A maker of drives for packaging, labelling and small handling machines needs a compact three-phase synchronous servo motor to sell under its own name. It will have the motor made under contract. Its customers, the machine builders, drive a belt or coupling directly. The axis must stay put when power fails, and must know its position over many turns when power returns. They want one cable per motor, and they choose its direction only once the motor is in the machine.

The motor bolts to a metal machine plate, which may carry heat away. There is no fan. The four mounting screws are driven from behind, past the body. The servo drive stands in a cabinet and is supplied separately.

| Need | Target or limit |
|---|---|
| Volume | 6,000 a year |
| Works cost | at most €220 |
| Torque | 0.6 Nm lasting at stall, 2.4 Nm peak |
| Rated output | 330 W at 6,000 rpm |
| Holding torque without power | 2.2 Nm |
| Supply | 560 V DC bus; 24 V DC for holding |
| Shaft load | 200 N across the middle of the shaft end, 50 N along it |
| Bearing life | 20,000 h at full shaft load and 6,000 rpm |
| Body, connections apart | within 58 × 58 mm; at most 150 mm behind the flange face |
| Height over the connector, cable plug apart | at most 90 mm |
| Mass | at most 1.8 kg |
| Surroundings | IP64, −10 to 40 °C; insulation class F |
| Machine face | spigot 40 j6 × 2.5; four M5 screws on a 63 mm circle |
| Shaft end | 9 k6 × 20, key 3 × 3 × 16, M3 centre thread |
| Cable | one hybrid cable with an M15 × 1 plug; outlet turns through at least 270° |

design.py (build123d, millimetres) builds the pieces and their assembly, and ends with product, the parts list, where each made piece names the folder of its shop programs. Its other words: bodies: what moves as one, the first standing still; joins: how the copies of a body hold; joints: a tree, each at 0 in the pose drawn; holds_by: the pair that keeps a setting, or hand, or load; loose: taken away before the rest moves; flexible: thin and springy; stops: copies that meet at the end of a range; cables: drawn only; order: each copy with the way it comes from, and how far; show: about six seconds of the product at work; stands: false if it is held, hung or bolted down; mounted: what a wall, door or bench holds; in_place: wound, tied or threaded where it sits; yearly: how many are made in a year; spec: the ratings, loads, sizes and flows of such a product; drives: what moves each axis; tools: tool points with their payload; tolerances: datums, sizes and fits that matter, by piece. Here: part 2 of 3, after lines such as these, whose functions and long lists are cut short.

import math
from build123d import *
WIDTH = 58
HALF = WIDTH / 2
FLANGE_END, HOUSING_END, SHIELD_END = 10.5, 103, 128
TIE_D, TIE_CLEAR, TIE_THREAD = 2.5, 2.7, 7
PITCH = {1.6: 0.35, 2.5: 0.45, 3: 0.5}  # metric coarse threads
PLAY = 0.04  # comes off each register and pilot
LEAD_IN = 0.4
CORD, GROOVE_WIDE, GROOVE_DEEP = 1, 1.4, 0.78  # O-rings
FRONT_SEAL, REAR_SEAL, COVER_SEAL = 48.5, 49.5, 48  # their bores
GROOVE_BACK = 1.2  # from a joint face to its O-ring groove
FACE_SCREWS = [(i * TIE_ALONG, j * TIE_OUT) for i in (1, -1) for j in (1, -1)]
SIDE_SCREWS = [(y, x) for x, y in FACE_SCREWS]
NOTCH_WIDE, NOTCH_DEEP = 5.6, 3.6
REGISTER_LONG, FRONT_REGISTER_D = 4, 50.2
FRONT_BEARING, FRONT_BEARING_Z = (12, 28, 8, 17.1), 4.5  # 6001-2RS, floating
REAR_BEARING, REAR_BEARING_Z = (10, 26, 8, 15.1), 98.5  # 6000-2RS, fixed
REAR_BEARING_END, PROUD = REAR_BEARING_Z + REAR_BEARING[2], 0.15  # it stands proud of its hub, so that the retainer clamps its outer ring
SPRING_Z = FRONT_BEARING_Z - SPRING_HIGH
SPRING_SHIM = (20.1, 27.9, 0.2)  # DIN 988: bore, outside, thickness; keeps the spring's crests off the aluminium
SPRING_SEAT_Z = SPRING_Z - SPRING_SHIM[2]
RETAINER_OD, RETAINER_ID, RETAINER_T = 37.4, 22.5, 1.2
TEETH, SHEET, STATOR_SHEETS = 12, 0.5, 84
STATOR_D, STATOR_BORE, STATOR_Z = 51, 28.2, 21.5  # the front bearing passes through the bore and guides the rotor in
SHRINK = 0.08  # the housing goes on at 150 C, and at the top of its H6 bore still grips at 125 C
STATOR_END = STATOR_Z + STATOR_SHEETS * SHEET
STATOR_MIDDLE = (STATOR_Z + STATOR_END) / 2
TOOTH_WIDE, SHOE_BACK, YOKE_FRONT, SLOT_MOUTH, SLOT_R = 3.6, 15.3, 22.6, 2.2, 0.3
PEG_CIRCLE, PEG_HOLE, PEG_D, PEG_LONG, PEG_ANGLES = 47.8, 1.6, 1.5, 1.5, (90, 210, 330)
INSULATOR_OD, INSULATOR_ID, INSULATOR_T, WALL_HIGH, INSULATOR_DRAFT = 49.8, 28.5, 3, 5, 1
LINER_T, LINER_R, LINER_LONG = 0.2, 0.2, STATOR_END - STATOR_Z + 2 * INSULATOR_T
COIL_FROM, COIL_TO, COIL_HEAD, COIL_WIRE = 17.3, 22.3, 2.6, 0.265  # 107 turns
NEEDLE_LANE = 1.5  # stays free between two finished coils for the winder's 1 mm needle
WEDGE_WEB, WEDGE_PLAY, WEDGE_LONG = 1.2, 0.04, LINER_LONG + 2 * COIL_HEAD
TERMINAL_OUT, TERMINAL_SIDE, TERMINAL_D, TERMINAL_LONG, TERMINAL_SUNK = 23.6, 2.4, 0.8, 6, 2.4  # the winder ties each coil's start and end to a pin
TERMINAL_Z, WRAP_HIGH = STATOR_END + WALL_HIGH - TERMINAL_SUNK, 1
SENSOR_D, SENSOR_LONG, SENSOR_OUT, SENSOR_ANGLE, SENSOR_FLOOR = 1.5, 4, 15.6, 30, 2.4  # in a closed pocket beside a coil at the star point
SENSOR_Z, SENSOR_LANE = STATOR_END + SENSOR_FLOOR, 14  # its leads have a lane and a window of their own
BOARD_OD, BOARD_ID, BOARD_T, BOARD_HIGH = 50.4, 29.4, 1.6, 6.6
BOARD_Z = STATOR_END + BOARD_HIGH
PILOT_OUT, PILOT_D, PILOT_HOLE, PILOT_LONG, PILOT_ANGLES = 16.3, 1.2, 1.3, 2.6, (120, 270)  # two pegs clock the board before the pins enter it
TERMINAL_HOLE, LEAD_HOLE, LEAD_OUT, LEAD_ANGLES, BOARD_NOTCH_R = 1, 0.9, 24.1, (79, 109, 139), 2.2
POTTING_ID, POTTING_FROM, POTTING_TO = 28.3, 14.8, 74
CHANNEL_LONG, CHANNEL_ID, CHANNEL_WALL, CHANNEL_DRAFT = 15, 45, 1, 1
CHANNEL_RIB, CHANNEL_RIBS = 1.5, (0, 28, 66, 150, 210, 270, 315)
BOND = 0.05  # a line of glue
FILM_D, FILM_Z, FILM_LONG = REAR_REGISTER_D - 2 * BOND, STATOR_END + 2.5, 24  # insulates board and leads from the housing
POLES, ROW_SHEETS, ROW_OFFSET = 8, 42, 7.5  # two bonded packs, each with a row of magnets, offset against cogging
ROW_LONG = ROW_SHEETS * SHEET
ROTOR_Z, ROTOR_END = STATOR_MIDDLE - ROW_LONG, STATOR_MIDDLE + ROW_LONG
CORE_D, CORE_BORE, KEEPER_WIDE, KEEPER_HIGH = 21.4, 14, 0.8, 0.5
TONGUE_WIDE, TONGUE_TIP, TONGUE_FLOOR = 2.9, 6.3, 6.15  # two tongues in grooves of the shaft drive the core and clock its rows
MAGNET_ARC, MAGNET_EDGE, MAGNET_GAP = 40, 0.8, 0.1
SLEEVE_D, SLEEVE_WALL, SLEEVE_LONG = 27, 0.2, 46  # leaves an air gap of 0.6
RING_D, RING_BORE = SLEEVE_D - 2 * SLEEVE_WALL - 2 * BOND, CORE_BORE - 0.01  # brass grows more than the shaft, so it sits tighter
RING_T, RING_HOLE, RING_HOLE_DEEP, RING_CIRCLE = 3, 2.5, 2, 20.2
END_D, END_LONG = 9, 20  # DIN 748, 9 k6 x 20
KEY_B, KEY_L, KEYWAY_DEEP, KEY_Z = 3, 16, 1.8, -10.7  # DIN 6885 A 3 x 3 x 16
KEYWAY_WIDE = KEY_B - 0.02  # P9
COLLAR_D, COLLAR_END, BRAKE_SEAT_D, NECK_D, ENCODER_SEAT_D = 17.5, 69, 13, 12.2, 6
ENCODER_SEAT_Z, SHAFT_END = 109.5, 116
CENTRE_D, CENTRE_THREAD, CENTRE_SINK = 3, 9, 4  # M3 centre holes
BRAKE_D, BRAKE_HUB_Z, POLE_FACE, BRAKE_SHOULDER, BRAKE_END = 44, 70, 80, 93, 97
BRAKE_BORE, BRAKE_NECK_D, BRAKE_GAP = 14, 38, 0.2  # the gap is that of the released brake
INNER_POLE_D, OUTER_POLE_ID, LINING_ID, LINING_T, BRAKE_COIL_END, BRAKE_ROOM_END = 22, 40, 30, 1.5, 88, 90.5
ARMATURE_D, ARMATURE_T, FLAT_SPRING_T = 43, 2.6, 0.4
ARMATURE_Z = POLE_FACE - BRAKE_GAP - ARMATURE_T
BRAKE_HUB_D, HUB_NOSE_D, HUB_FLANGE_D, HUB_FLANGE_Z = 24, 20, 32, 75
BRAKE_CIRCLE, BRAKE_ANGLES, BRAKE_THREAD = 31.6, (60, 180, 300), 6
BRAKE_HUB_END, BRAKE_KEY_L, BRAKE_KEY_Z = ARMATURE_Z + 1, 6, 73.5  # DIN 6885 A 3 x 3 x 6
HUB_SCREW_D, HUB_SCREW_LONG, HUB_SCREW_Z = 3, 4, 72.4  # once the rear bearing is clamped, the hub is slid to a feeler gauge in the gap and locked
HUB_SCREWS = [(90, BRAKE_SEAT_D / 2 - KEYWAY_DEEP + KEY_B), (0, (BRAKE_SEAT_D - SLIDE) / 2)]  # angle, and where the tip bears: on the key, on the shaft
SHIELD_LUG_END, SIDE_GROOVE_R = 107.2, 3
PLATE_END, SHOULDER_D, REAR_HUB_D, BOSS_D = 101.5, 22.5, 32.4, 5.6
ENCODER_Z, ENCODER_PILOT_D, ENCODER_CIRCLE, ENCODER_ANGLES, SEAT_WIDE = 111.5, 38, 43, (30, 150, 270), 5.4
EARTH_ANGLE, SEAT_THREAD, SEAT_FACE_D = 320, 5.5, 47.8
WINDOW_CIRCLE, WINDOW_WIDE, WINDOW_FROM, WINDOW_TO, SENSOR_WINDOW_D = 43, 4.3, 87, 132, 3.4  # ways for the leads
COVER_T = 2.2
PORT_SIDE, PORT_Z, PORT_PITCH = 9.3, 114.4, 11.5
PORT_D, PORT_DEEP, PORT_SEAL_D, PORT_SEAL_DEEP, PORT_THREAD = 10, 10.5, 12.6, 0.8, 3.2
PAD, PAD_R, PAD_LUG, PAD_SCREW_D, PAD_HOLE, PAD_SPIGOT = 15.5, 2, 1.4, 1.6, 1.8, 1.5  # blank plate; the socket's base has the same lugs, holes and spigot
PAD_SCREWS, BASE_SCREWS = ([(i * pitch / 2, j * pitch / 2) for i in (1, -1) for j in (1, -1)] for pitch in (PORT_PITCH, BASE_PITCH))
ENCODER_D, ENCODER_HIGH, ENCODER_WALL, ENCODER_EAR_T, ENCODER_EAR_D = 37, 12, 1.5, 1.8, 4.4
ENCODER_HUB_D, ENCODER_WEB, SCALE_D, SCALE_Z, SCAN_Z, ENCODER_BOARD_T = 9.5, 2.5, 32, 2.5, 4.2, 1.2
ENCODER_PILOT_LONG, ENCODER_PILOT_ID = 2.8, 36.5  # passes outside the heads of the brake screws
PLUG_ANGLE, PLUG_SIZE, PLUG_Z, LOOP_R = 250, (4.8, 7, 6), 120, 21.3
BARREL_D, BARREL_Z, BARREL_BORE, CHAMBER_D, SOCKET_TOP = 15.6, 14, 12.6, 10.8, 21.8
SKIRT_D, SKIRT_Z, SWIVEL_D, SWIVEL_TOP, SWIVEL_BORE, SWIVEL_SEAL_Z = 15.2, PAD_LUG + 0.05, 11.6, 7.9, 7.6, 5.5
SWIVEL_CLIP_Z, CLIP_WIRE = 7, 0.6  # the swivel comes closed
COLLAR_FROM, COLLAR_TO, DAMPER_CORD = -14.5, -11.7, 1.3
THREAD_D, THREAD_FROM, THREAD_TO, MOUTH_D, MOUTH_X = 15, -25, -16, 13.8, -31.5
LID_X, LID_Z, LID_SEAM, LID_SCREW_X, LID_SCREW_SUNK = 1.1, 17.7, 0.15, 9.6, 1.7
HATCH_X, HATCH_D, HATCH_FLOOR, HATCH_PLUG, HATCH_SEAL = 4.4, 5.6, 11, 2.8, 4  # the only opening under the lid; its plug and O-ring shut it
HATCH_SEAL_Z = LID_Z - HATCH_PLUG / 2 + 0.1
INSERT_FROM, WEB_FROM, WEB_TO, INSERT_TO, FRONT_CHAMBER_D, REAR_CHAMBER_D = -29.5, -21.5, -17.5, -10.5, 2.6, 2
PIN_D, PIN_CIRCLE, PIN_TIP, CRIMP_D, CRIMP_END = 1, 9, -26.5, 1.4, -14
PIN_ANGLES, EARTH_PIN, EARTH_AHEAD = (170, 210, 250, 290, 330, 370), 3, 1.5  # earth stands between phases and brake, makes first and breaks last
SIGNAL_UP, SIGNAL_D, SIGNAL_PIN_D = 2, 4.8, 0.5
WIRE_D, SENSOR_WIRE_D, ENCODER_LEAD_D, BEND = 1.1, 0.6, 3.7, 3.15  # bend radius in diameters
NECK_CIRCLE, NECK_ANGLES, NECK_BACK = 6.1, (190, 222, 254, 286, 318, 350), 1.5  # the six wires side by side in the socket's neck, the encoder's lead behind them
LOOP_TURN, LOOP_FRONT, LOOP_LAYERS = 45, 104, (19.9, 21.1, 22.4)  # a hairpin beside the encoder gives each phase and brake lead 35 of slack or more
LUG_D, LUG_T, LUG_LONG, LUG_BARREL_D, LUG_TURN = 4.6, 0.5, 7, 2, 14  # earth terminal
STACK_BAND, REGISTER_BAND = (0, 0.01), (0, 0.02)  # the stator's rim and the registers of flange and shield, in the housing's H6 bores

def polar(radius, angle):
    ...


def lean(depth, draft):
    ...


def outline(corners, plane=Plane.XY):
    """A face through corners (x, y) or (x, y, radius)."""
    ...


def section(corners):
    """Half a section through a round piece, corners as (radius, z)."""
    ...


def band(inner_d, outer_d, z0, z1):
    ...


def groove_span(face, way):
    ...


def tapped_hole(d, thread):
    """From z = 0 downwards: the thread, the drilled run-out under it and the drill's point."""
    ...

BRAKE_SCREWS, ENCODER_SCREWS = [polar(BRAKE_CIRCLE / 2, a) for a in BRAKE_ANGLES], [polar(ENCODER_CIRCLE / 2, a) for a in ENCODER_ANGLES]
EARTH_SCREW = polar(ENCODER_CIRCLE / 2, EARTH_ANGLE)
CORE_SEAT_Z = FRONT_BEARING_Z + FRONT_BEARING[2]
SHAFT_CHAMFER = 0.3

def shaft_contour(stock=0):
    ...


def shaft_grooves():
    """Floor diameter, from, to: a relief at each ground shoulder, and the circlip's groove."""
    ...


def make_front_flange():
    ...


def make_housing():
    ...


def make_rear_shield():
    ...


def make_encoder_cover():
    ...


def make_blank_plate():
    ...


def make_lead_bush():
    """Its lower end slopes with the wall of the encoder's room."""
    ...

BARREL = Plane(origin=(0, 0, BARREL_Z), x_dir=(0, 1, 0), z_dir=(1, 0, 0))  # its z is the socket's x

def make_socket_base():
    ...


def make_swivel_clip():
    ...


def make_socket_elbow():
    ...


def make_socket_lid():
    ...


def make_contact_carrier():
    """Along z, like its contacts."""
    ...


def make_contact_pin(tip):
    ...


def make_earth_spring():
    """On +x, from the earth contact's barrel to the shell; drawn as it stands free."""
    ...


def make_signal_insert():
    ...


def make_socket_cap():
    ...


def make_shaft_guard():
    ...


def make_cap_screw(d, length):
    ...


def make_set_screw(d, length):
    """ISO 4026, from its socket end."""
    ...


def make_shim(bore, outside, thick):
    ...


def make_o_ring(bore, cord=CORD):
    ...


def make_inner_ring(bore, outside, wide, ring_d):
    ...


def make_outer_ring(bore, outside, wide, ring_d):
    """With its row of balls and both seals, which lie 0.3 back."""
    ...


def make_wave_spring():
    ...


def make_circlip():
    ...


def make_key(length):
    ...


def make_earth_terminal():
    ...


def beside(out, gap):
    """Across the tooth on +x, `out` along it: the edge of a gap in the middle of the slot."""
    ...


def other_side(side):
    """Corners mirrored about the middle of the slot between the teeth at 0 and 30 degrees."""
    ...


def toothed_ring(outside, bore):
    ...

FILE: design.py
def make_stator_lamination():
    with BuildPart() as sheet:
        extrude(toothed_ring(STATOR_D + SHRINK, STATOR_BORE), SHEET)
        with Locations(*[polar(PEG_CIRCLE / 2, a) for a in PEG_ANGLES]):
            Hole(PEG_HOLE / 2)
    return sheet.part


def terminal_spot(tooth, side):
    """The pin of a coil's start (side -1) or end (side 1)."""
    return polar(math.hypot(TERMINAL_OUT, TERMINAL_SIDE), tooth * 360 / TEETH + side * math.degrees(math.atan2(TERMINAL_SIDE, TERMINAL_OUT)))


TERMINALS = [terminal_spot(k, side) for k in range(TEETH) for side in (-1, 1)]


def make_end_insulator(fence=INSULATOR_T + COIL_HEAD):
    """A wall round the coil heads, and on each shoe a fence that keeps the coil back from the slot's mouth."""
    with BuildPart() as insulator:
        with BuildSketch(Plane.XY.offset(INSULATOR_T)):
            Circle(INSULATOR_OD / 2)
        extrude(amount=WALL_HIGH - INSULATOR_T, taper=INSULATOR_DRAFT)
        with BuildSketch(Plane.XY.offset(WALL_HIGH)):
            RegularPolygon(YOKE_FRONT + 0.1, TEETH, major_radius=False, rotation=180 / TEETH)
        extrude(amount=INSULATOR_T - WALL_HIGH, taper=INSULATOR_DRAFT, mode=Mode.SUBTRACT)
        extrude(toothed_ring(INSULATOR_OD, INSULATOR_ID), INSULATOR_T)
        with BuildSketch(Plane.XY.offset(INSULATOR_T)):
            with PolarLocations(COIL_FROM, TEETH):
                RectangleRounded(COIL_FROM - INSULATOR_ID / 2, TOOTH_WIDE - 0.1, SLOT_R, align=(Align.MAX, Align.CENTER))
        extrude(amount=fence - INSULATOR_T, taper=INSULATOR_DRAFT)
        with Locations(*[polar(PEG_CIRCLE / 2, a) for a in PEG_ANGLES]):
            Cone(PEG_D / 2 - 0.1, PEG_D / 2, PEG_LONG, align=(Align.CENTER, Align.CENTER, Align.MAX))
    return insulator.part


def make_terminal_insulator():
    """The rear one: its fences carry the board, and it holds the terminal pins and the thermistor."""
    with BuildPart() as insulator:
        add(make_end_insulator(BOARD_HIGH))
        with Locations(*[(*polar(PILOT_OUT, a), BOARD_HIGH) for a in PILOT_ANGLES]):
            Cone(PILOT_D / 2, PILOT_D / 2 - 0.05, PILOT_LONG, align=(Align.CENTER, Align.CENTER, Align.MIN))
        chamfer(insulator.edges().group_by(Axis.Z)[-1], 0.3)
        with Locations(*[(x, y, WALL_HIGH) for x, y in TERMINALS]):
            Hole(TERMINAL_D / 2 + 0.02, TERMINAL_SUNK)
        with Locations((*polar(SENSOR_OUT, SENSOR_ANGLE), SENSOR_FLOOR)):
            Cone(SENSOR_D / 2 + 0.02, SENSOR_D / 2 + 0.08, BOARD_HIGH - SENSOR_FLOOR, align=(Align.CENTER, Align.CENTER, Align.MIN), mode=Mode.SUBTRACT)
    return insulator.part


def make_terminal_pin():
    with BuildPart() as pin:
        Cylinder(TERMINAL_D / 2, TERMINAL_LONG, align=(Align.CENTER, Align.CENTER, Align.MIN))
        chamfer(pin.edges().filter_by(GeomType.CIRCLE), 0.2)
    return pin.part


def liner_corners(inset):
    """The slot's wall, `inset` further in, from the lip behind one shoe to the lip behind the next. The lips end with the shoes, and leave the mouth to the needle."""
    front, back, flank, r = SHOE_BACK + inset, YOKE_FRONT - inset, TOOTH_WIDE / 2 + inset, LINER_R + LINER_T - inset
    side = [(front, beside(SHOE_BACK, SLOT_MOUTH)), (front, flank, r), (back, flank, r)]
    return side + [(back, beside(back, 0), r)] + other_side(side)


def make_slot_liner():
    with BuildPart() as liner:
        extrude(outline(liner_corners(0) + liner_corners(LINER_T)[::-1]), LINER_LONG / 2, both=True)
    return liner.part


def wedge_corners():
    """A bar that shuts the slot's mouth against the liner, and a web between the two coils."""
    front, back, flank, tip = SHOE_BACK + LINER_T + WEDGE_PLAY, COIL_FROM - WEDGE_PLAY, TOOTH_WIDE / 2 + LINER_T + WEDGE_PLAY, YOKE_FRONT - LINER_T - WEDGE_PLAY
    side = [(front, flank, SLOT_R), (back, flank, SLOT_R), (back, beside(back, WEDGE_WEB), SLOT_R), (tip, beside(tip, WEDGE_WEB), SLOT_R)]
    return side + other_side(side) + [(front, beside(front, 0))]


def make_slot_wedge():
    with BuildPart() as wedge:
        extrude(outline(wedge_corners()), WEDGE_LONG / 2, both=True)
    return wedge.part


def make_coil():
    """Round the tooth on +x, about the middle of the stack. Both ends are wrapped round their pins."""
    wide, wrap = TOOTH_WIDE + 2 * LINER_T, STATOR_END - STATOR_MIDDLE + WALL_HIGH + 0.05
    with BuildPart() as coil:
        for out in (COIL_FROM, COIL_TO):
            with BuildSketch(Plane.YZ.offset(out)):
                RectangleRounded(2 * beside(out, NEEDLE_LANE), WEDGE_LONG, COIL_HEAD)
        loft(ruled=True)
        with BuildSketch(Plane.YZ):
            Rectangle(wide, LINER_LONG)
        extrude(amount=HALF, mode=Mode.SUBTRACT)
        with BuildSketch(Plane.YZ.offset(COIL_TO - 1)):
            with Locations((TERMINAL_SIDE, wrap + COIL_WIRE), (-TERMINAL_SIDE, wrap + COIL_WIRE)):
                Circle(COIL_WIRE / 2)
        extrude(amount=TERMINAL_OUT - TERMINAL_D / 2 - COIL_WIRE / 2 - COIL_TO + 1)
        with BuildSketch(Plane.XY.offset(wrap)):
            with Locations(*TERMINALS[:2]):
                Circle(TERMINAL_D / 2 + COIL_WIRE)
                Circle(TERMINAL_D / 2 + 0.01, mode=Mode.SUBTRACT)
        extrude(amount=WRAP_HIGH)
    return coil.part


def make_thermistor():
    with BuildPart() as sensor:
        Cylinder(SENSOR_D / 2, SENSOR_LONG, align=(Align.CENTER, Align.CENTER, Align.MIN))
        fillet(sensor.edges().group_by(Axis.Z)[0], 0.4)
    return sensor.part


def make_connection_board():
    with BuildPart() as board:
        with BuildSketch():
            Circle(BOARD_OD / 2)
            Circle(BOARD_ID / 2, mode=Mode.SUBTRACT)
            with Locations(polar(BOARD_ID / 2, SENSOR_ANGLE)):  # way for the thermistor's leads
                Circle(BOARD_NOTCH_R, mode=Mode.SUBTRACT)
            with Locations(*TERMINALS):
                Circle(TERMINAL_HOLE / 2, mode=Mode.SUBTRACT)
            with Locations(*[polar(LEAD_OUT, a) for a in LEAD_ANGLES]):
                Circle(LEAD_HOLE / 2, mode=Mode.SUBTRACT)
            with Locations(*[polar(PILOT_OUT, a) for a in PILOT_ANGLES]):
                Circle(PILOT_HOLE / 2, mode=Mode.SUBTRACT)
        extrude(amount=BOARD_T)
    return board.part


def sensor_way(side):
    """Corners of one thermistor lead, from its pocket over the board to its lane. side: -1 or 1, its place in the pair."""
    start, lane, z = polar(SENSOR_OUT, SENSOR_ANGLE + 1.4 * side), polar(LEAD_OUT + 0.4, SENSOR_LANE + 1.4 * side), BOARD_Z + BOARD_T + 1
    return [(*start, SENSOR_Z + SENSOR_LONG), (*start, z), (*lane, z), (*lane, POTTING_TO + CHANNEL_LONG + 1)]


def cast_round_heads(corners, z0, insulator):
    """Resin in the ring of these corners, round the insulator whose base begins at z0 and the coil heads."""
    coil, wedge = make_coil(), make_slot_wedge()
    with BuildPart() as resin:
        revolve(section(corners))
        revolve(band(0, INSULATOR_OD, z0, z0 + INSULATOR_T), mode=Mode.SUBTRACT)
        add(insulator, mode=Mode.SUBTRACT)
        for piece in (coil, wedge):
            with Locations((0, 0, STATOR_MIDDLE)), PolarLocations(0, TEETH):
                add(piece, mode=Mode.SUBTRACT)
    return resin.solids().sort_by(SortBy.VOLUME)[-1]


def make_front_potting():
    inner, outer = POTTING_ID / 2, FRONT_REGISTER_D / 2
    with BuildPart() as resin:
        add(cast_round_heads([(inner, POTTING_FROM), (outer, POTTING_FROM), (outer, STATOR_Z), (inner, STATOR_Z)], STATOR_Z - INSULATOR_T, Pos(0, 0, STATOR_Z) * Rot(0, 180, 0) * make_end_insulator()))
    return resin.part


def make_rear_potting():
    """It buries pins, board and thermistor, and walls them off from the brake."""
    inner, outer, film = POTTING_ID / 2, STATOR_D / 2, FILM_D / 2 - LINER_T
    ring = [(inner, STATOR_END), (outer, STATOR_END), (outer, FILM_Z), (film, FILM_Z), (film, POTTING_TO), (inner + LEAD_IN, POTTING_TO), (inner, POTTING_TO - LEAD_IN)]
    with BuildPart() as resin:
        add(cast_round_heads(ring, STATOR_END, Pos(0, 0, STATOR_END) * make_terminal_insulator()))
        revolve(band(BOARD_ID, BOARD_OD, BOARD_Z, BOARD_Z + BOARD_T), mode=Mode.SUBTRACT)
        for spots, d, z0, z1 in ((TERMINALS, TERMINAL_D + 0.02, TERMINAL_Z, TERMINAL_Z + TERMINAL_LONG), ([polar(LEAD_OUT, a) for a in LEAD_ANGLES], WIRE_D + 0.1, BOARD_Z + 1, POTTING_TO)):
            with BuildSketch(Plane.XY.offset(z0)):
                with Locations(*spots):
                    Circle(d / 2)
            extrude(amount=z1 - z0, mode=Mode.SUBTRACT)
        with Locations((*polar(SENSOR_OUT, SENSOR_ANGLE), SENSOR_Z)):
            Cylinder(SENSOR_D / 2 + 0.1, BOARD_Z + 0.5 - SENSOR_Z, align=(Align.CENTER, Align.CENTER, Align.MIN), mode=Mode.SUBTRACT)
        for side in (-1, 1):
            with BuildLine() as way:
                FilletPolyline(sensor_way(side), radius=BEND * SENSOR_WIRE_D)
            with BuildSketch(Plane(origin=sensor_way(side)[0])):
                Circle(SENSOR_WIRE_D / 2 + 0.02)
            sweep(path=way.line, mode=Mode.SUBTRACT)
    return resin.part


def make_insulating_tube():
    with BuildPart() as tube:
        revolve(band(FILM_D - 2 * LINER_T, FILM_D, 0, FILM_LONG))
    return tube.part


def make_lead_channel():
    """A sleeve round the brake's armature. Its ribs lie against the insulating tube, and part the sensor's lane from that of the phases."""
    inner, outer, rib, wider = CHANNEL_ID / 2, CHANNEL_ID / 2 + CHANNEL_WALL, FILM_D / 2 - LINER_T - BOND, lean(CHANNEL_LONG, CHANNEL_DRAFT)
    with BuildPart() as channel:
        with BuildSketch(Plane.XY.offset(CHANNEL_LONG)):
            with Locations(*[Rot(0, 0, a) * Pos(rib, 0) for a in CHANNEL_RIBS]):
                RectangleRounded(rib - inner + 1, CHANNEL_RIB, SLOT_R, align=(Align.MAX, Align.CENTER))
        extrude(amount=-CHANNEL_LONG, taper=CHANNEL_DRAFT)
        revolve(section([(0, 0), (outer, 0), (outer + wider, CHANNEL_LONG), (0, CHANNEL_LONG)]))
        revolve(section([(0, 0), (inner, 0), (inner + wider, CHANNEL_LONG), (0, CHANNEL_LONG)]), mode=Mode.SUBTRACT)
    return channel.part


# ---------------------------------------------------------------- rotor

KEYWAY = Plane(origin=(0, KEYWAY_DEEP - END_D / 2, KEY_Z), x_dir=(0, 0, 1), z_dir=(0, -1, 0))  # its floor
BRAKE_KEYWAY = Plane(origin=(0, BRAKE_SEAT_D / 2 - KEYWAY_DEEP, BRAKE_KEY_Z), x_dir=(0, 0, 1), z_dir=(0, 1, 0))
CORE_GROOVES = [Plane(origin=(0, side * TONGUE_FLOOR, (CORE_SEAT_Z + ROTOR_END) / 2), x_dir=(0, 0, 1), z_dir=(0, side, 0)) for side in (-1, 1)]
CORE_GROOVE_L = ROTOR_END - CORE_SEAT_Z + KEY_B + 0.6  # open at the front, and full width past the last tongue
KEYWAYS = [(KEYWAY, KEY_L), (BRAKE_KEYWAY, BRAKE_KEY_L), *[(floor, CORE_GROOVE_L) for floor in CORE_GROOVES]]


def make_shaft():
    with BuildPart() as shaft:
        revolve(section([(0, -END_LONG), *shaft_contour(), (0, SHAFT_END)]))
        for floor, z0, z1 in shaft_grooves():
            revolve(band(floor, 2 * COLLAR_D, z0, z1), mode=Mode.SUBTRACT)
        for end, way in ((-END_LONG, -1), (SHAFT_END, 1)):
            with Locations(Plane(origin=(0, 0, end), z_dir=(0, 0, way))):  # 60 degree centres, tapped
                add(tapped_hole(CENTRE_D, CENTRE_THREAD), mode=Mode.SUBTRACT)
                Cone(0, CENTRE_SINK / 2, lean(CENTRE_SINK / 2, 60), align=(Align.CENTER, Align.CENTER, Align.MAX), mode=Mode.SUBTRACT)
        for floor, length in KEYWAYS:
            with BuildSketch(floor):
                SlotOverall(length, KEYWAY_WIDE)
            extrude(amount=KEY_B, mode=Mode.SUBTRACT)
    return shaft.part


def core_bore():
    with BuildSketch() as bore:
        Circle(CORE_BORE / 2)
        with PolarLocations(TONGUE_TIP, 2, 90):
            Rectangle(TONGUE_WIDE, TONGUE_WIDE, align=(Align.MIN, Align.CENTER), mode=Mode.SUBTRACT)
        fillet([v for v in bore.vertices() if abs(v.X) < TONGUE_WIDE and abs(v.Y) < TONGUE_TIP + 0.01], 0.2)
    return bore.sketch


def make_rotor_lamination():
    """Its poles stand half the rows' offset off its tongues; the second row is laid face down."""
    with BuildPart() as sheet:
        with BuildSketch():
            Circle(CORE_D / 2)
            with PolarLocations(CORE_D / 2, POLES, 180 / POLES - ROW_OFFSET / 2):  # ribs that place the magnets
                RectangleRounded(2 * KEEPER_HIGH, KEEPER_WIDE, 0.25)
        extrude(amount=SHEET)
        extrude(core_bore(), SHEET, mode=Mode.SUBTRACT)
    return sheet.part


def make_magnet():
    """Crowned: the outer arc is tighter than the inner one."""
    inner, edge = CORE_D / 2 + BOND, MAGNET_ARC / 2
    with BuildPart() as magnet:
        with BuildSketch():
            with BuildLine():
                ThreePointArc(polar(inner, -edge), (inner, 0), polar(inner, edge))
                Line(polar(inner, edge), polar(inner + MAGNET_EDGE, edge))
                ThreePointArc(polar(inner + MAGNET_EDGE, edge), (RING_D / 2, 0), polar(inner + MAGNET_EDGE, -edge))
                Line(polar(inner + MAGNET_EDGE, -edge), polar(inner, -edge))
            make_face()
        extrude(amount=ROW_LONG - MAGNET_GAP)
    return magnet.part


def make_rotor_sleeve():
    with BuildPart() as sleeve:
        revolve(band(SLEEVE_D - 2 * SLEEVE_WALL, SLEEVE_D, 0, SLEEVE_LONG))
    return sleeve.part


def make_balancing_ring():
    with BuildPart() as ring:
        revolve(band(RING_BORE, RING_D, 0, RING_T))
        chamfer(ring.edges().filter_by(GeomType.CIRCLE), SHAFT_CHAMFER)
        with Locations((0, 0, RING_T)), PolarLocations(RING_CIRCLE / 2, POLES):  # take the balancing putty
            Hole(RING_HOLE / 2, RING_HOLE_DEEP)
    return ring.part


def make_bearing_retainer():
    with BuildPart() as retainer:
        with BuildSketch():
            Circle(RETAINER_OD / 2)
            Circle(RETAINER_ID / 2, mode=Mode.SUBTRACT)
            with Locations(*BRAKE_SCREWS):
                Circle(TIE_CLEAR / 2, mode=Mode.SUBTRACT)
        extrude(amount=RETAINER_T)
    return retainer.part


# ---------------------------------------------------------------- brake

def make_brake_body():
    bore, outer, pilot = BRAKE_BORE / 2, BRAKE_D / 2, (SHOULDER_D - PLAY) / 2
    with BuildPart() as body:
        revolve(section([(bore, POLE_FACE), (LINING_ID / 2, POLE_FACE), (LINING_ID / 2, POLE_FACE + LINING_T), (INNER_POLE_D / 2, POLE_FACE + LINING_T), (INNER_POLE_D / 2, BRAKE_ROOM_END),
                         (OUTER_POLE_ID / 2, BRAKE_ROOM_END), (OUTER_POLE_ID / 2, POLE_FACE), (outer - LEAD_IN, POLE_FACE), (outer, POLE_FACE + LEAD_IN), (outer, BRAKE_SHOULDER), (BRAKE_NECK_D / 2, BRAKE_SHOULDER),
                         (BRAKE_NECK_D / 2, BRAKE_END), (pilot, BRAKE_END), (pilot, BRAKE_END + 0.7), (pilot - 0.3, BRAKE_END + 1), (bore, BRAKE_END + 1)]))
        with Locations(*[(x, y, BRAKE_END) for x, y in BRAKE_SCREWS]):
            Cylinder(TIE_D / 2, 2 * BRAKE_THREAD, mode=Mode.SUBTRACT)
    return body.part


def make_brake_lining():
    with BuildPart() as lining:
        revolve(band(LINING_ID, OUTER_POLE_ID, POLE_FACE, POLE_FACE + LINING_T))
    return lining.part


def make_brake_coil():
    with BuildPart() as coil:
        revolve(band(INNER_POLE_D, OUTER_POLE_ID, POLE_FACE + LINING_T, BRAKE_COIL_END))
    return coil.part


def make_brake_magnet():
    with BuildPart() as magnet:
        revolve(band(INNER_POLE_D, OUTER_POLE_ID, BRAKE_COIL_END, BRAKE_ROOM_END))
    return magnet.part


def radial(angle, out):
    """Square to the shaft at the brake hub's set screws, looking outwards."""
    return Plane(origin=(*polar(out, angle), HUB_SCREW_Z), x_dir=(0, 0, 1), z_dir=(*polar(1, angle), 0))


def make_brake_hub():
    bore, hub, nose, seat = BRAKE_SEAT_D / 2, BRAKE_HUB_D / 2, HUB_NOSE_D / 2, ARMATURE_Z - FLAT_SPRING_T
    with BuildPart() as part:
        revolve(section([(bore, BRAKE_HUB_Z + LEAD_IN), (bore + LEAD_IN, BRAKE_HUB_Z), (hub, BRAKE_HUB_Z), (hub, HUB_FLANGE_Z, 0.5), (HUB_FLANGE_D / 2, HUB_FLANGE_Z), (HUB_FLANGE_D / 2, seat), (nose, seat),
                         (nose, BRAKE_HUB_END), (bore, BRAKE_HUB_END)]))
        with Locations((0, 0, BRAKE_HUB_Z)):  # keyway
            Box(KEY_B, bore - KEYWAY_DEEP + KEY_B + 0.2, BRAKE_HUB_END - BRAKE_HUB_Z, align=(Align.CENTER, Align.MIN, Align.MIN), mode=Mode.SUBTRACT)
        with Locations(*[radial(angle, hub) for angle, tip in HUB_SCREWS]):
            Hole(HUB_SCREW_D / 2, hub - bore + 1)
    return part.part


def make_brake_spring():
    with BuildPart() as spring:
        revolve(band(INNER_POLE_D + 2, OUTER_POLE_ID, ARMATURE_Z - FLAT_SPRING_T, ARMATURE_Z))
        with Locations((0, 0, ARMATURE_Z - FLAT_SPRING_T)), PolarLocations((OUTER_POLE_ID + HUB_FLANGE_D) / 4, 3):  # rivets to the armature
            Cylinder(1.5, 1, align=(Align.CENTER, Align.CENTER, Align.MAX))
    return spring.part


def make_brake_armature():
    with BuildPart() as armature:
        revolve(band(INNER_POLE_D, ARMATURE_D, ARMATURE_Z, ARMATURE_Z + ARMATURE_T))
    return armature.part


# ---------------------------------------------------------------- encoder

def make_encoder_body():
    outer, pilot, tip = ENCODER_D / 2, (ENCODER_PILOT_D - PLAY) / 2, -ENCODER_PILOT_LONG
    with BuildPart() as body:
        revolve(section([(outer - ENCODER_WALL, -0.8), (ENCODER_PILOT_ID / 2, -0.8), (ENCODER_PILOT_ID / 2, tip), (pilot - 0.3, tip), (pilot, tip + 0.3), (pilot, ENCODER_EAR_T),
                         (outer, ENCODER_EAR_T), (outer, ENCODER_HIGH - ENCODER_BOARD_T), (outer - ENCODER_WALL, ENCODER_HIGH - ENCODER_BOARD_T)]))
        with BuildSketch():
            with Locations(*[Rot(0, 0, a) * Pos(ENCODER_CIRCLE / 2 - 1, 0) for a in ENCODER_ANGLES]):
                SlotCenterToCenter(2, ENCODER_EAR_D)
            with Locations(*ENCODER_SCREWS):
                Circle(TIE_CLEAR / 2, mode=Mode.SUBTRACT)
        extrude(amount=ENCODER_EAR_T)
    return body.part


def make_scanning_board():
    with BuildPart() as board:
        revolve(band(ENCODER_HUB_D + 1, ENCODER_D - 2 * ENCODER_WALL, SCAN_Z, SCAN_Z + ENCODER_BOARD_T))
    return board.part


def make_encoder_board():
    with BuildPart() as board:
        revolve(band(7, ENCODER_D, ENCODER_HIGH - ENCODER_BOARD_T, ENCODER_HIGH))
        with Locations((0, 0, ENCODER_HIGH)), PolarLocations(11, 3, 20):  # its chips
            Box(7, 7, 1, align=(Align.CENTER, Align.CENTER, Align.MIN))
    return board.part


def make_encoder_plug():
    """On +x; the lead enters from -y, the thermistor's pair from +y."""
    with BuildPart() as plug:
        with Locations((ENCODER_D / 2, 0, PLUG_Z - ENCODER_Z)):
            Box(*PLUG_SIZE, align=(Align.MIN, Align.CENTER, Align.CENTER))
            with Locations((-0.5, 0, -1)):
                Box(1, PLUG_SIZE[1] - 1, 3)
                Box(2, 1, 1.5, align=(Align.MIN, Align.CENTER, Align.CENTER))
        Cylinder(ENCODER_D / 2, 3 * ENCODER_HIGH, mode=Mode.SUBTRACT)
    return plug.part


def make_encoder_rotor():
    start, floor, hub, bore = ENCODER_SEAT_Z + 1.5 - ENCODER_Z, SHAFT_END - ENCODER_Z, ENCODER_HUB_D / 2, ENCODER_SEAT_D / 2 + 0.01
    with BuildPart() as rotor:
        revolve(section([(bore + 0.3, start), (hub, start), (hub, SCALE_Z), (SCALE_D / 2, SCALE_Z), (SCALE_D / 2, SCALE_Z + 1), (hub, SCALE_Z + 1), (hub, floor + ENCODER_WEB), (1.6, floor + ENCODER_WEB),
                         (1.6, floor), (bore, floor), (bore, start + 0.3)]))
    return rotor.part


# ---------------------------------------------------------------- places

AXIS = Location(Plane(origin=(0, 0, HALF), x_dir=(0, 1, 0), z_dir=(1, 0, 0)))
SOCKET, BLANK = Pos(PORT_Z, -PORT_SIDE, WIDTH), Pos(PORT_Z, PORT_SIDE, WIDTH)
MOUTH = SOCKET * Location(BARREL)


def at(z, angle=0, spot=(0, 0)):
    return AXIS * Pos(*spot, z) * Rot(0, 0, angle)


def seal_place(face, way):
    return at(sum(groove_span(face, way)) / 2)


EARTH_PLACE = at(ENCODER_Z, EARTH_ANGLE + LUG_TURN, EARTH_SCREW)


# ---------------------------------------------------------------- leads

def lead(corners, d, finish):
    """A lead from corner to corner (x, y, z about the shaft), rounded at a little over three diameters. Above the swivel it turns with the elbow."""
    spots = [Vector(z, x, y + HALF) for x, y, z in corners]
    ways = [(b - a).normalized() for a, b in zip(spots, spots[1:])]
    marks = [(spots[0], ways[0])]
    for spot, before, after in zip(spots[1:], ways, ways[1:]):
        reach = BEND * d * math.tan(math.radians(before.get_angle(after)) / 2)
        marks += [(spot - before * reach, before), (spot + after * reach, after)]
    marks.append((spots[-1], ways[-1]))
    return {"d": d, "finish": finish, "through": [["elbow" if p.Z > WIDTH + SWIVEL_TOP else "frame", [round(v, 2) for v in p], [round(v, 3) for v in way]] for p, way in marks]}


def round_encoder(radius, start, end, z0, z1, steps):
    """Corners of a lead that goes round the encoder."""
    return [(*polar(radius, start + (end - start) * k / steps), z0 + (z1 - z0) * k / steps) for k in range(steps + 1)]


def up_to_pin(k, radius):
    """From `radius` about the shaft, up the neck of the socket, to the crimp of contact k."""
    across, along = polar(NECK_CIRCLE / 2, NECK_ANGLES[k])
    pin_x, pin_y = polar(PIN_CIRCLE / 2, PIN_ANGLES[k])
    x, z, pin = across - PORT_SIDE, PORT_Z + along, (pin_x - PORT_SIDE, HALF + BARREL_Z + pin_y)
    return [(x, math.sqrt(radius**2 - x**2), z), (x, HALF + BARREL_Z + max(along, pin_y), z), (*pin, PORT_Z + INSERT_TO + 1.5), (*pin, PORT_Z + CRIMP_END)]


def hairpin(through, pin, layer, nested):
    """From the shield's window at the angle `through` round to one side and back to the socket: slack for the swivel, and to draw the insert out of the mouth."""
    radius, turn, front = LOOP_LAYERS[layer], LOOP_TURN + 4 * nested, LOOP_FRONT + 1.2 * nested
    neck = up_to_pin(pin, min(radius, LOOP_LAYERS[1]))
    last = math.degrees(math.atan2(neck[0][1], neck[0][0])) - 19
    return [*round_encoder(radius, through, turn, front, front, 4), *round_encoder(radius, turn, last, neck[0][2], neck[0][2], 3), *neck]


def phase_lead(k, through, pin, layer, nested, finish):
    """From the board out of the resin, along the lead channel, and through the shield's window."""
    board = polar(LEAD_OUT, LEAD_ANGLES[k])
    channel = round_encoder(LEAD_OUT + 0.4, LEAD_ANGLES[k], through, POTTING_TO + 2, POTTING_TO + CHANNEL_LONG + 1.5, 3)
    return lead([(*board, BOARD_Z + BOARD_T), (*board, POTTING_TO), *channel, (*polar(WINDOW_CIRCLE / 2, through), BRAKE_END), *hairpin(through, pin, layer, nested)], WIRE_D, finish)


def brake_lead(through, pin, nested, finish):
    return lead([(*polar(20.8, through), BRAKE_SHOULDER), (*polar(20.8, through), BRAKE_END), *hairpin(through, pin, 2, nested)], WIRE_D, finish)


def earth_lead():
    """With a bight towards the cover, which gives the swivel its slack."""
    x, y = EARTH_SCREW
    tip, ahead = [(x + dx, y + dy, ENCODER_Z + LUG_BARREL_D / 2) for dx, dy in (polar(LUG_LONG + s, EARTH_ANGLE + 90 + LUG_TURN) for s in (0, 3))]
    bight = [(*polar(radius, angle), z) for radius, angle, z in ((20.6, 5, PLUG_Z - 2), (20.6, 25, PLUG_Z + 3), (20.6, 48, PLUG_Z + 3), (20.9, 70, PLUG_Z - 2), (20.9, 94, PORT_Z))]
    return lead([tip, ahead, *bight, *up_to_pin(EARTH_PIN, LOOP_LAYERS[1])], WIRE_D, "green rubber")


def encoder_lead():
    """With a service loop round the encoder, which gives the swivel its slack."""
    x, z = -PORT_SIDE, PORT_Z + NECK_BACK
    out, side = polar(LOOP_R, PLUG_ANGLE), polar(1, PLUG_ANGLE - 90)
    plug = [(out[0] + side[0] * s, out[1] + side[1] * s, PLUG_Z) for s in (PLUG_SIZE[1] / 2, PLUG_SIZE[1] / 2 + 3.7)]
    return lead([*plug, *round_encoder(LOOP_R + 0.6, PLUG_ANGLE - 45, 153, PLUG_Z, PLUG_Z - 1.8, 2), (x, 19.3, z), (x, HALF + BARREL_Z + SIGNAL_UP, z), (x, HALF + BARREL_Z + SIGNAL_UP, PORT_Z + CRIMP_END)], ENCODER_LEAD_D, "grey rubber")


def sensor_lead(side, finish):
    """side: -1 or 1, its place in the pair."""
    window, radius = polar(WINDOW_CIRCLE / 2 + 0.3, SENSOR_LANE + 1.2 * side), 22.4 + 0.4 * side
    out, way = polar(radius - 1, PLUG_ANGLE), polar(PLUG_SIZE[1] / 2, PLUG_ANGLE + 90)
    return lead([*sensor_way(side), (*window, BRAKE_END - 1), (*window, PLATE_END + 2), *round_encoder(radius, SENSOR_LANE + 1.2 * side, PLUG_ANGLE + 25 - 360, PLUG_Z, PLUG_Z, 5),
                 (out[0] + way[0], out[1] + way[1], PLUG_Z)], SENSOR_WIRE_D, finish)


if __name__ == "__main__":
    stator_lamination, rotor_lamination, liner, wedge, coil, terminal = make_stator_lamination(), make_rotor_lamination(), make_slot_liner(), make_slot_wedge(), make_coil(), make_terminal_pin()

    magnet, ring, pin, port_seal, pad_screw = make_magnet(), make_balancing_ring(), make_contact_pin(PIN_TIP), make_o_ring(PORT_D), make_cap_screw(PAD_SCREW_D, 4)
    hub_screw = make_set_screw(HUB_SCREW_D, HUB_SCREW_LONG)
    front_screw, rear_screw, cover_screw, brake_screw = (make_cap_screw(TIE_D, length) for length in (12, 10, 6, 16))
    assembly = Compound(children=[
        AXIS * make_housing(),  # Housing-1
        AXIS * make_front_flange(),  # Front flange-1
        AXIS * make_rear_shield(),  # Rear shield-1
        AXIS * make_encoder_cover(),  # Encoder cover-1
        BLANK * make_blank_plate(),  # Blank plate-1
        *[at(NOTCH_DEEP, 0, spot) * Rot(180, 0, 0) * front_screw for spot in FACE_SCREWS],  # Front screw
        *[at(SHIELD_LUG_END, 0, spot) * rear_screw for spot in SIDE_SCREWS],  # Rear screw
        *[at(SHIELD_END + COVER_T, 0, spot) * cover_screw for spot in FACE_SCREWS],  # Cover screw
        *[port * Pos(x, y, PAD_LUG) * pad_screw for port, spots in ((SOCKET, BASE_SCREWS), (BLANK, PAD_SCREWS)) for x, y in spots],  # Port screw
        seal_place(FLANGE_END, 1) * make_o_ring(FRONT_SEAL),  # Front O-ring-1
        seal_place(HOUSING_END, -1) * make_o_ring(REAR_SEAL),  # Rear O-ring-1
        seal_place(SHIELD_END, -1) * make_o_ring(COVER_SEAL),  # Cover O-ring-1
        *[port * Pos(0, 0, -PORT_SEAL_DEEP / 2) * port_seal for port in (SOCKET, BLANK)],  # Port O-ring
        *[at(STATOR_Z + k * SHEET) * stator_lamination for k in range(STATOR_SHEETS)],  # Stator lamination
        at(STATOR_Z) * Rot(0, 180, 0) * make_end_insulator(),  # End insulator-1
        at(STATOR_END) * make_terminal_insulator(),  # Terminal insulator-1
        *[at(TERMINAL_Z, 0, spot) * terminal for spot in TERMINALS],  # Terminal pin
        *[at(STATOR_MIDDLE, k * 360 / TEETH) * liner for k in range(TEETH)],  # Slot liner
        *[at(STATOR_MIDDLE, k * 360 / TEETH) * coil for k in range(TEETH)],  # Coil
        *[at(STATOR_MIDDLE, k * 360 / TEETH) * wedge for k in range(TEETH)],  # Slot wedge
        at(SENSOR_Z, 0, polar(SENSOR_OUT, SENSOR_ANGLE)) * make_thermistor(),  # Thermistor-1
        at(BOARD_Z) * make_connection_board(),  # Connection board-1
        at(FILM_Z) * make_insulating_tube(),  # Insulating tube-1
        AXIS * make_front_potting(),  # Front potting-1
        AXIS * make_rear_potting(),  # Rear potting-1
        at(POTTING_TO) * make_lead_channel(),  # Lead channel-1
        AXIS * make_shaft(),  # Shaft-1
        AXIS * Location(KEYWAY) * make_key(KEY_L),  # Key-1
        AXIS * Location(BRAKE_KEYWAY) * make_key(BRAKE_KEY_L),  # Brake key-1
        *[AXIS * Location(radial(angle, tip + HUB_SCREW_LONG)) * hub_screw for angle, tip in HUB_SCREWS],  # Hub screw
        *[at(ROTOR_Z + row * ROW_LONG + (k + row) * SHEET) * Rot(0, 180 * row, 0) * rotor_lamination for row in (0, 1) for k in range(ROW_SHEETS)],  # Rotor lamination
        *[at(ROTOR_Z + row * (ROW_LONG + MAGNET_GAP), k * 360 / POLES + (row - 0.5) * ROW_OFFSET) * magnet for row in (0, 1) for k in range(POLES)],  # Magnet
        at(ROTOR_Z) * Rot(0, 180, 0) * ring,  # Balancing ring-1
        at(ROTOR_END) * ring,  # Balancing ring-2
        at(STATOR_MIDDLE - SLEEVE_LONG / 2) * make_rotor_sleeve(),  # Rotor sleeve-1
        at(FRONT_BEARING_Z) * make_inner_ring(*FRONT_BEARING),  # Front bearing inner-1
        at(FRONT_BEARING_Z) * make_outer_ring(*FRONT_BEARING),  # Front bearing outer-1
        at(SPRING_SEAT_Z) * make_shim(*SPRING_SHIM),  # Spring shim-1
        at(SPRING_Z) * make_wave_spring(),  # Wave spring-1
        at(REAR_BEARING_Z) * make_inner_ring(*REAR_BEARING),  # Rear bearing inner-1
        at(REAR_BEARING_Z) * make_outer_ring(*REAR_BEARING),  # Rear bearing outer-1
        at(REAR_BEARING_END) * make_circlip(),  # Circlip-1
        at(REAR_BEARING_END) * make_bearing_retainer(),  # Bearing retainer-1
        *[at(REAR_BEARING_END + RETAINER_T, 0, spot) * brake_screw for spot in BRAKE_SCREWS],  # Brake screw
        AXIS * make_brake_body(),  # Brake body-1
        AXIS * make_brake_lining(),  # Brake lining-1
        AXIS * make_brake_coil(),  # Brake coil-1
        AXIS * make_brake_magnet(),  # Brake magnet-1
        AXIS * make_brake_hub(),  # Brake hub-1
        AXIS * make_brake_spring(),  # Brake spring-1
        AXIS * make_brake_armature(),  # Brake armature-1
        at(ENCODER_Z) * make_encoder_body(),  # Encoder body-1
        at(ENCODER_Z) * make_scanning_board(),  # Encoder scanning board-1
        at(ENCODER_Z) * make_encoder_board(),  # Encoder board-1
        at(ENCODER_Z, PLUG_ANGLE) * make_encoder_plug(),  # Encoder plug-1
        at(ENCODER_Z) * make_encoder_rotor(),  # Encoder rotor-1
        at(SHAFT_END + ENCODER_WEB) * make_cap_screw(CENTRE_D, 10),  # Central screw-1
        *[at(ENCODER_Z + ENCODER_EAR_T, 0, spot) * cover_screw for spot in ENCODER_SCREWS],  # Encoder screw
        EARTH_PLACE * make_earth_terminal(),  # Earth terminal-1
        EARTH_PLACE * Pos(0, 0, LUG_T) * make_cap_screw(TIE_D, 5),  # Earth screw-1
        SOCKET * Pos(0, 0, -PAD_SPIGOT) * make_lead_bush(),  # Lead bush-1
        SOCKET * make_socket_base(),  # Socket base-1
        SOCKET * Pos(0, 0, SWIVEL_SEAL_Z) * make_o_ring(PORT_D),  # Swivel seal-1
        SOCKET * Pos(0, 0, SWIVEL_CLIP_Z) * make_swivel_clip(),  # Swivel clip-1
        SOCKET * make_socket_elbow(),  # Socket elbow-1
        SOCKET * make_socket_lid(),  # Socket lid-1
        SOCKET * Pos(HATCH_X, 0, HATCH_SEAL_Z) * make_o_ring(HATCH_SEAL),  # Lid seal-1
        SOCKET * Pos(LID_SCREW_X, 0, SOCKET_TOP - LID_SCREW_SUNK) * make_cap_screw(PAD_SCREW_D, 5),  # Lid screw-1
        MOUTH * Pos(0, 0, (THREAD_TO + COLLAR_FROM) / 2) * make_o_ring(MOUTH_D, DAMPER_CORD),  # Plug damper ring-1
        MOUTH * make_contact_carrier(),  # Contact carrier-1
        *[MOUTH * Pos(*polar(PIN_CIRCLE / 2, a)) * pin for k, a in enumerate(PIN_ANGLES) if k != EARTH_PIN],  # Contact pin
        MOUTH * Pos(*polar(PIN_CIRCLE / 2, PIN_ANGLES[EARTH_PIN])) * make_contact_pin(PIN_TIP - EARTH_AHEAD),  # Earth pin-1
        MOUTH * Rot(0, 0, PIN_ANGLES[EARTH_PIN]) * make_earth_spring(),  # Earth spring-1
        MOUTH * Pos(0, SIGNAL_UP) * make_signal_insert(),  # Signal insert-1
        MOUTH * make_socket_cap(),  # Socket cap-1
        AXIS * make_shaft_guard(),  # Shaft sleeve-1
    ])


def copies(name, last, first=1):
    return [f"{name}-{k}" for k in range(first, last + 1)]


def tapped(d, spots, z0, z1):
    return [{"male": False, "d": d, "pitch": PITCH[d], "from": [x, y, z0], "to": [x, y, z1]} for x, y in spots]


def fit(d, z, size):
    """The band of the round face of diameter d that passes z."""
    return {"at": [d / 2, 0, z], "size": size}


def register_fits(bore, face, way):
    """The lands on both sides of a register's O-ring groove."""
    low, high = groove_span(face, way)
    return [fit(bore - PLAY, z, REGISTER_BAND) for z in (low - GROOVE_BACK / 2, high + GROOVE_BACK / 2)]


def put(names, way, travel):
    return {"put": [names] if isinstance(names, str) else names, "from": way, "travel": travel}


def stacked(sheets):
    return [{"put": sheets[:1]}, *[put(sheet, REAR, 5) for sheet in sheets[1:]]]


FRONT, REAR, ABOVE, BELOW, ASIDE = [-1, 0, 0], [1, 0, 0], [0, 0, 1], [0, 0, -1], [0, 1, 0]
PAINT, SCREW_FINISH = "#24282d paint", "blackened steel"
BRAKE = "permanent-magnet holding brake 2.2 Nm, 24 V 10 W, 44 x 27, hub bore 13 H6 with keyway and two M3 threads"
ENCODER = "inductive multiturn rotary encoder 37 mm, bearingless, 19 + 12 bit serial, 3.6 to 14 V, for 6 mm shaft"
SOCKET_UNIT = "angled swivel socket shell M15 x 1, IP67"
INSERT_UNIT = "hybrid crimp insert for M15 socket, 630 V 7 A, 3 + PE + 2 + 6 contacts"
RESIN = "epoxy potting resin, mineral filled, class F, cast under vacuum"
STATOR_STACK, ROTOR_STACK = copies("Stator lamination", STATOR_SHEETS), copies("Rotor lamination", 2 * ROW_SHEETS)
COILS, LINERS, MAGNETS, PINS = copies("Coil", TEETH), copies("Slot liner", TEETH), copies("Magnet", 2 * POLES), copies("Contact pin", len(PIN_ANGLES) - 1)
WEDGES, TERMINAL_PINS = copies("Slot wedge", TEETH), copies("Terminal pin", len(TERMINALS))
FRONT_PACK, REAR_PACK = ROTOR_STACK[:ROW_SHEETS], ROTOR_STACK[ROW_SHEETS:]
BRAKE_FIXED, BRAKE_TURNING = ["Brake body-1", "Brake lining-1", "Brake coil-1", "Brake magnet-1"], ["Brake hub-1", "Brake spring-1", "Brake armature-1"]
ENCODER_FIXED = ["Encoder body-1", "Encoder scanning board-1", "Encoder board-1", "Encoder plug-1"]
ELBOW = ["Socket elbow-1", "Socket lid-1", "Lid seal-1", "Lid screw-1", "Plug damper ring-1", "Contact carrier-1", "Signal insert-1", "Earth pin-1", "Earth spring-1", *PINS]

product = {
    "name": "Synchronous servo motor, 58 mm flange, with holding brake and multiturn encoder",
    "yearly": 6000,
    "pieces": {
        "Housing": {"folder": "housing", "material": "aluminium 6061-T6", "finish": PAINT},  # the shrink fit puts 155 MPa into the walls at the corner recesses, and 190 at -15 C
        "Front flange": {"folder": "front_flange", "material": "aluminium A380", "finish": PAINT},
        "Rear shield": {"folder": "rear_shield", "material": "aluminium A380", "finish": PAINT},
        "Encoder cover": {"folder": "encoder_cover", "material": "aluminium A380", "finish": PAINT},
        "Blank plate": {"folder": "blank_plate", "material": "zinc", "finish": PAINT},
        "Stator lamination": {"folder": "stator_lamination", "material": "electrical steel M400-50A", "finish": "steel"},
        "End insulator": {"folder": "end_insulator", "material": "PA6-GF30 V0", "finish": "black plastic"},
        "Terminal insulator": {"folder": "terminal_insulator", "material": "PA6-GF30 V0", "finish": "black plastic"},
        "Slot wedge": {"folder": "slot_wedge", "material": "PPSU", "finish": "#c89b50 plastic"},
        "Slot liner": {"folder": "slot_liner", "material": "PET", "finish": "white plastic"},  # polyester film faced with aramid paper, class F
        "Connection board": {"folder": "connection_board", "material": "FR4", "finish": "green plastic"},
        "Insulating tube": {"folder": "insulating_tube", "material": "PET", "finish": "white plastic"},  # wound from the same faced film
        "Lead channel": {"folder": "lead_channel", "material": "PA6-GF30 V0", "finish": "black plastic"},
        "Lead bush": {"folder": "lead_bush", "material": "PA6", "finish": "white plastic"},
        "Shaft": {"folder": "shaft", "material": "steel C45", "finish": "bright steel"},
        "Rotor lamination": {"folder": "rotor_lamination", "material": "electrical steel M400-50A", "finish": "steel"},
        "Rotor sleeve": {"folder": "rotor_sleeve", "material": "stainless steel 304", "finish": "stainless steel"},
        "Balancing ring": {"folder": "balancing_ring", "material": "brass C360", "finish": "brass"},
        "Bearing retainer": {"folder": "bearing_retainer", "material": "spring steel", "finish": "blackened spring steel"},
        "Coil": {"bought": "enamelled copper winding wire 0.265, grade 2, class F, 107 turns", "material": "copper", "finish": "copper", "grams": 6.1},  # only the wire is bought; a needle winder lays it on the tooth
        "Terminal pin": {"bought": "coil former terminal pin 0.8 x 6, tinned bronze", "material": "phosphor bronze", "finish": "tin", "grams": 0.03},
        "Front potting": {"bought": RESIN, "material": "epoxy", "finish": "#6b3a22 plastic", "grams": 4},
        "Rear potting": {"bought": RESIN, "material": "epoxy", "finish": "#6b3a22 plastic", "grams": 9.2},
        "Thermistor": {"bought": "NTC thermistor 30 k for windings, reinforced insulation: bead and both leads in two sleeves, tested at 4 kV", "material": "epoxy", "finish": "blue plastic", "grams": 0.03},
        "Magnet": {"bought": "sintered NdFeB arc magnet N42UH, 21 x 8 x 2.5, nickel plated", "material": "neodymium", "finish": "nickel", "grams": 2.5},
        "Front bearing inner": {"bought": "BEARING 6001"},  # both bearings are 2RS with C3 clearance, which the k5 journals and the warm shaft need, greased for life
        "Front bearing outer": {"bought": "BEARING 6001"},
        "Rear bearing inner": {"bought": "BEARING 6000"},
        "Rear bearing outer": {"bought": "BEARING 6000"},
        "Wave spring": {"bought": "wave spring washer for bearing 6001, 27.6 x 23 x 0.35, 65 N", "material": "spring steel", "finish": "bright steel", "grams": 0.5, "flexible": True},
        "Spring shim": {"bought": "shim ring 20 x 28 x 0.2, steel, DIN 988", "material": "steel", "finish": "bright steel", "grams": 0.46},
        "Circlip": {"bought": "shaft circlip DIN 471 10 x 1, groove 9.6 x 1.1", "material": "spring steel", "finish": "blackened spring steel", "grams": 0.43},
        "Key": {"bought": "parallel key DIN6885 A 3 x 3 x 16, steel C45", "material": "steel C45", "finish": "bright steel", "grams": 1.08},
        "Brake key": {"bought": "parallel key DIN6885 A 3 x 3 x 6, steel C45", "material": "steel C45", "finish": "bright steel", "grams": 0.37},
        "Brake body": {"bought": BRAKE, "material": "steel", "finish": "zinc steel", "grams": 111,
                       "threads": tapped(TIE_D, BRAKE_SCREWS, BRAKE_END, BRAKE_END - BRAKE_THREAD)},
        "Brake lining": {"bought": BRAKE, "material": "friction lining", "finish": "brown plastic", "grams": 2},
        "Brake coil": {"bought": BRAKE, "material": "copper, potted", "finish": "copper", "grams": 36},
        "Brake magnet": {"bought": BRAKE, "material": "neodymium", "finish": "nickel", "grams": 16},
        "Brake hub": {"bought": BRAKE, "material": "steel", "finish": "bright steel", "grams": 23.2,
                      "threads": [{"male": False, "d": HUB_SCREW_D, "pitch": PITCH[HUB_SCREW_D], "from": list(radial(angle, BRAKE_HUB_D / 2).origin), "to": list(radial(angle, tip).origin)} for angle, tip in HUB_SCREWS]},
        "Brake spring": {"bought": BRAKE, "material": "spring steel", "finish": "blackened spring steel", "grams": 2.6},
        "Brake armature": {"bought": BRAKE, "material": "steel", "finish": "bright steel", "grams": 22},
        "Encoder body": {"bought": ENCODER, "material": "aluminium", "finish": "aluminium", "grams": 7},
        "Encoder scanning board": {"bought": ENCODER, "material": "FR4", "finish": "green plastic", "grams": 3},
        "Encoder board": {"bought": ENCODER, "material": "FR4", "finish": "green plastic", "grams": 5},
        "Encoder plug": {"bought": ENCODER, "material": "brass and polyamide", "finish": "white plastic", "grams": 0.5},
        "Encoder rotor": {"bought": ENCODER, "material": "steel and FR4", "finish": "bright steel", "grams": 5},
        "Socket base": {"bought": SOCKET_UNIT, "material": "zinc", "finish": PAINT, "grams": 4.5},
        "Swivel seal": {"bought": SOCKET_UNIT, "material": "rubber FKM", "finish": "black rubber", "grams": 0.05},
        "Swivel clip": {"bought": SOCKET_UNIT, "material": "stainless spring steel 301", "finish": "stainless steel", "grams": 0.07, "flexible": True},
        "Socket elbow": {"bought": SOCKET_UNIT, "material": "zinc", "finish": PAINT, "grams": 21.3, "threads": tapped(PAD_SCREW_D, [(LID_SCREW_X, 0)], LID_Z, LID_Z - PORT_THREAD)},
        "Socket lid": {"bought": SOCKET_UNIT, "material": "zinc", "finish": PAINT, "grams": 3},
        "Lid seal": {"bought": SOCKET_UNIT, "material": "rubber FKM", "finish": "black rubber", "grams": 0.02},
        "Lid screw": {"bought": SOCKET_UNIT, "material": "steel", "finish": SCREW_FINISH, "grams": 0.15},
        "Plug damper ring": {"bought": SOCKET_UNIT, "material": "rubber FKM", "finish": "black rubber", "grams": 0.15},
        "Contact carrier": {"bought": INSERT_UNIT, "material": "polyamide", "finish": "#c8641e plastic", "grams": 1.8},
        "Contact pin": {"bought": INSERT_UNIT, "material": "brass", "finish": "gold", "grams": 0.1},
        "Earth pin": {"bought": INSERT_UNIT, "material": "brass", "finish": "gold", "grams": 0.11},
        "Earth spring": {"bought": INSERT_UNIT, "material": "phosphor bronze", "finish": "tin", "grams": 0.013, "flexible": True},
        "Signal insert": {"bought": INSERT_UNIT, "material": "brass and polyamide", "finish": "nickel", "grams": 0.8},
        "Earth terminal": {"bought": "bare crimp ring terminal 0.25 to 0.5 mm2, M2.5", "material": "copper", "finish": "tin", "grams": 0.15},
        "Socket cap": {"bought": "protective cap for M15 socket, natural LDPE", "material": "LDPE", "finish": "#e4e6e2 plastic", "grams": 0.8},
        "Shaft sleeve": {"bought": "protective sleeve for keyed 9 mm shaft end, LDPE", "material": "LDPE", "finish": "#1c1c14 plastic", "grams": 1},
        "Front O-ring": {"bought": f"ORING {FRONT_SEAL}x{CORD}", "material": "rubber FKM"},
        "Rear O-ring": {"bought": f"ORING {REAR_SEAL}x{CORD}", "material": "rubber FKM"},
        "Cover O-ring": {"bought": f"ORING {COVER_SEAL}x{CORD}", "material": "rubber FKM"},
        "Port O-ring": {"bought": f"ORING {PORT_D}x{CORD}", "material": "rubber FKM"},
        # All screws are set with thread locker; it is not among the joins
        "Hub screw": {"bought": "ISO4026 M3x4"},
        "Front screw": {"bought": "ISO4762 M2.5x12", "finish": SCREW_FINISH},
        "Rear screw": {"bought": "ISO4762 M2.5x10", "finish": SCREW_FINISH},
        "Cover screw": {"bought": "ISO4762 M2.5x6", "finish": SCREW_FINISH},
        "Port screw": {"bought": "ISO4762 M1.6x4", "finish": SCREW_FINISH},
        "Brake screw": {"bought": "ISO4762 M2.5x16"},
        "Encoder screw": {"bought": "ISO4762 M2.5x6"},
        "Central screw": {"bought": "ISO4762 M3x10"},
        "Earth screw": {"bought": "ISO4762 M2.5x5"},
    },
    "bodies": {
        "frame": ["Housing-1"],
        "rotor": ["Shaft-1", "Key-1", "Brake key-1", *copies("Hub screw", 2), *ROTOR_STACK, *MAGNETS, *copies("Balancing ring", 2), "Rotor sleeve-1", "Front bearing inner-1", "Rear bearing inner-1", "Circlip-1", *BRAKE_TURNING, "Encoder rotor-1", "Central screw-1"],
        "elbow": ELBOW,
        "cap": ["Socket cap-1"],
        "sleeve": ["Shaft sleeve-1"],
    },
    "joins": [
        *[[a, b, "glue"] for pack in (STATOR_STACK, FRONT_PACK, REAR_PACK) for a, b in zip(pack, pack[1:])],  # the strip has bonding varnish; each pack is stacked on a mandrel and baked
        *[[sheet, "Housing-1", "press"] for sheet in STATOR_STACK],  # the housing is shrunk on
        ["End insulator-1", STATOR_STACK[0], "glue"], ["Terminal insulator-1", STATOR_STACK[-1], "glue"],  # these and the winding's other bonds are the potting resin
        *[[c, liner, "glue"] for c, liner in zip(COILS, LINERS)], *[[w, liner, "glue"] for w, liner in zip(WEDGES, LINERS)],
        *[[c, "Terminal insulator-1", "glue"] for c in COILS],
        *[[p, "Terminal insulator-1", "glue"] for p in TERMINAL_PINS],  # bonded in before winding
        *[[p, other, "solder"] for k, p in enumerate(TERMINAL_PINS) for other in (COILS[k // 2], "Connection board-1")],
        ["Connection board-1", "Terminal insulator-1", "glue"], ["Thermistor-1", "Terminal insulator-1", "glue"],
        *[[resin, "Housing-1", "glue"] for resin in ("Front potting-1", "Rear potting-1")],
        ["Insulating tube-1", "Housing-1", "glue"], ["Lead channel-1", "Insulating tube-1", "glue"],
        *[[name, "Shaft-1", "press"] for name in (*ROTOR_STACK, *copies("Balancing ring", 2))],  # pressed on wet with a retaining compound for 180 C, which fills what play the punched bore and the tongues have
        *[[name, "Shaft-1", "press"] for name in ("Front bearing inner-1", "Rear bearing inner-1", "Key-1", "Brake key-1")],
        *[[m, f"Balancing ring-{k // POLES + 1}", "glue"] for k, m in enumerate(MAGNETS)],  # each is bonded to its pack and the sleeve as well
        *[["Rotor sleeve-1", name, "glue"] for name in copies("Balancing ring", 2)],
        ["Circlip-1", "Shaft-1", "snap"], ["Lead bush-1", "Rear shield-1", "glue"], ["Contact carrier-1", "Socket elbow-1", "snap"],
    ],
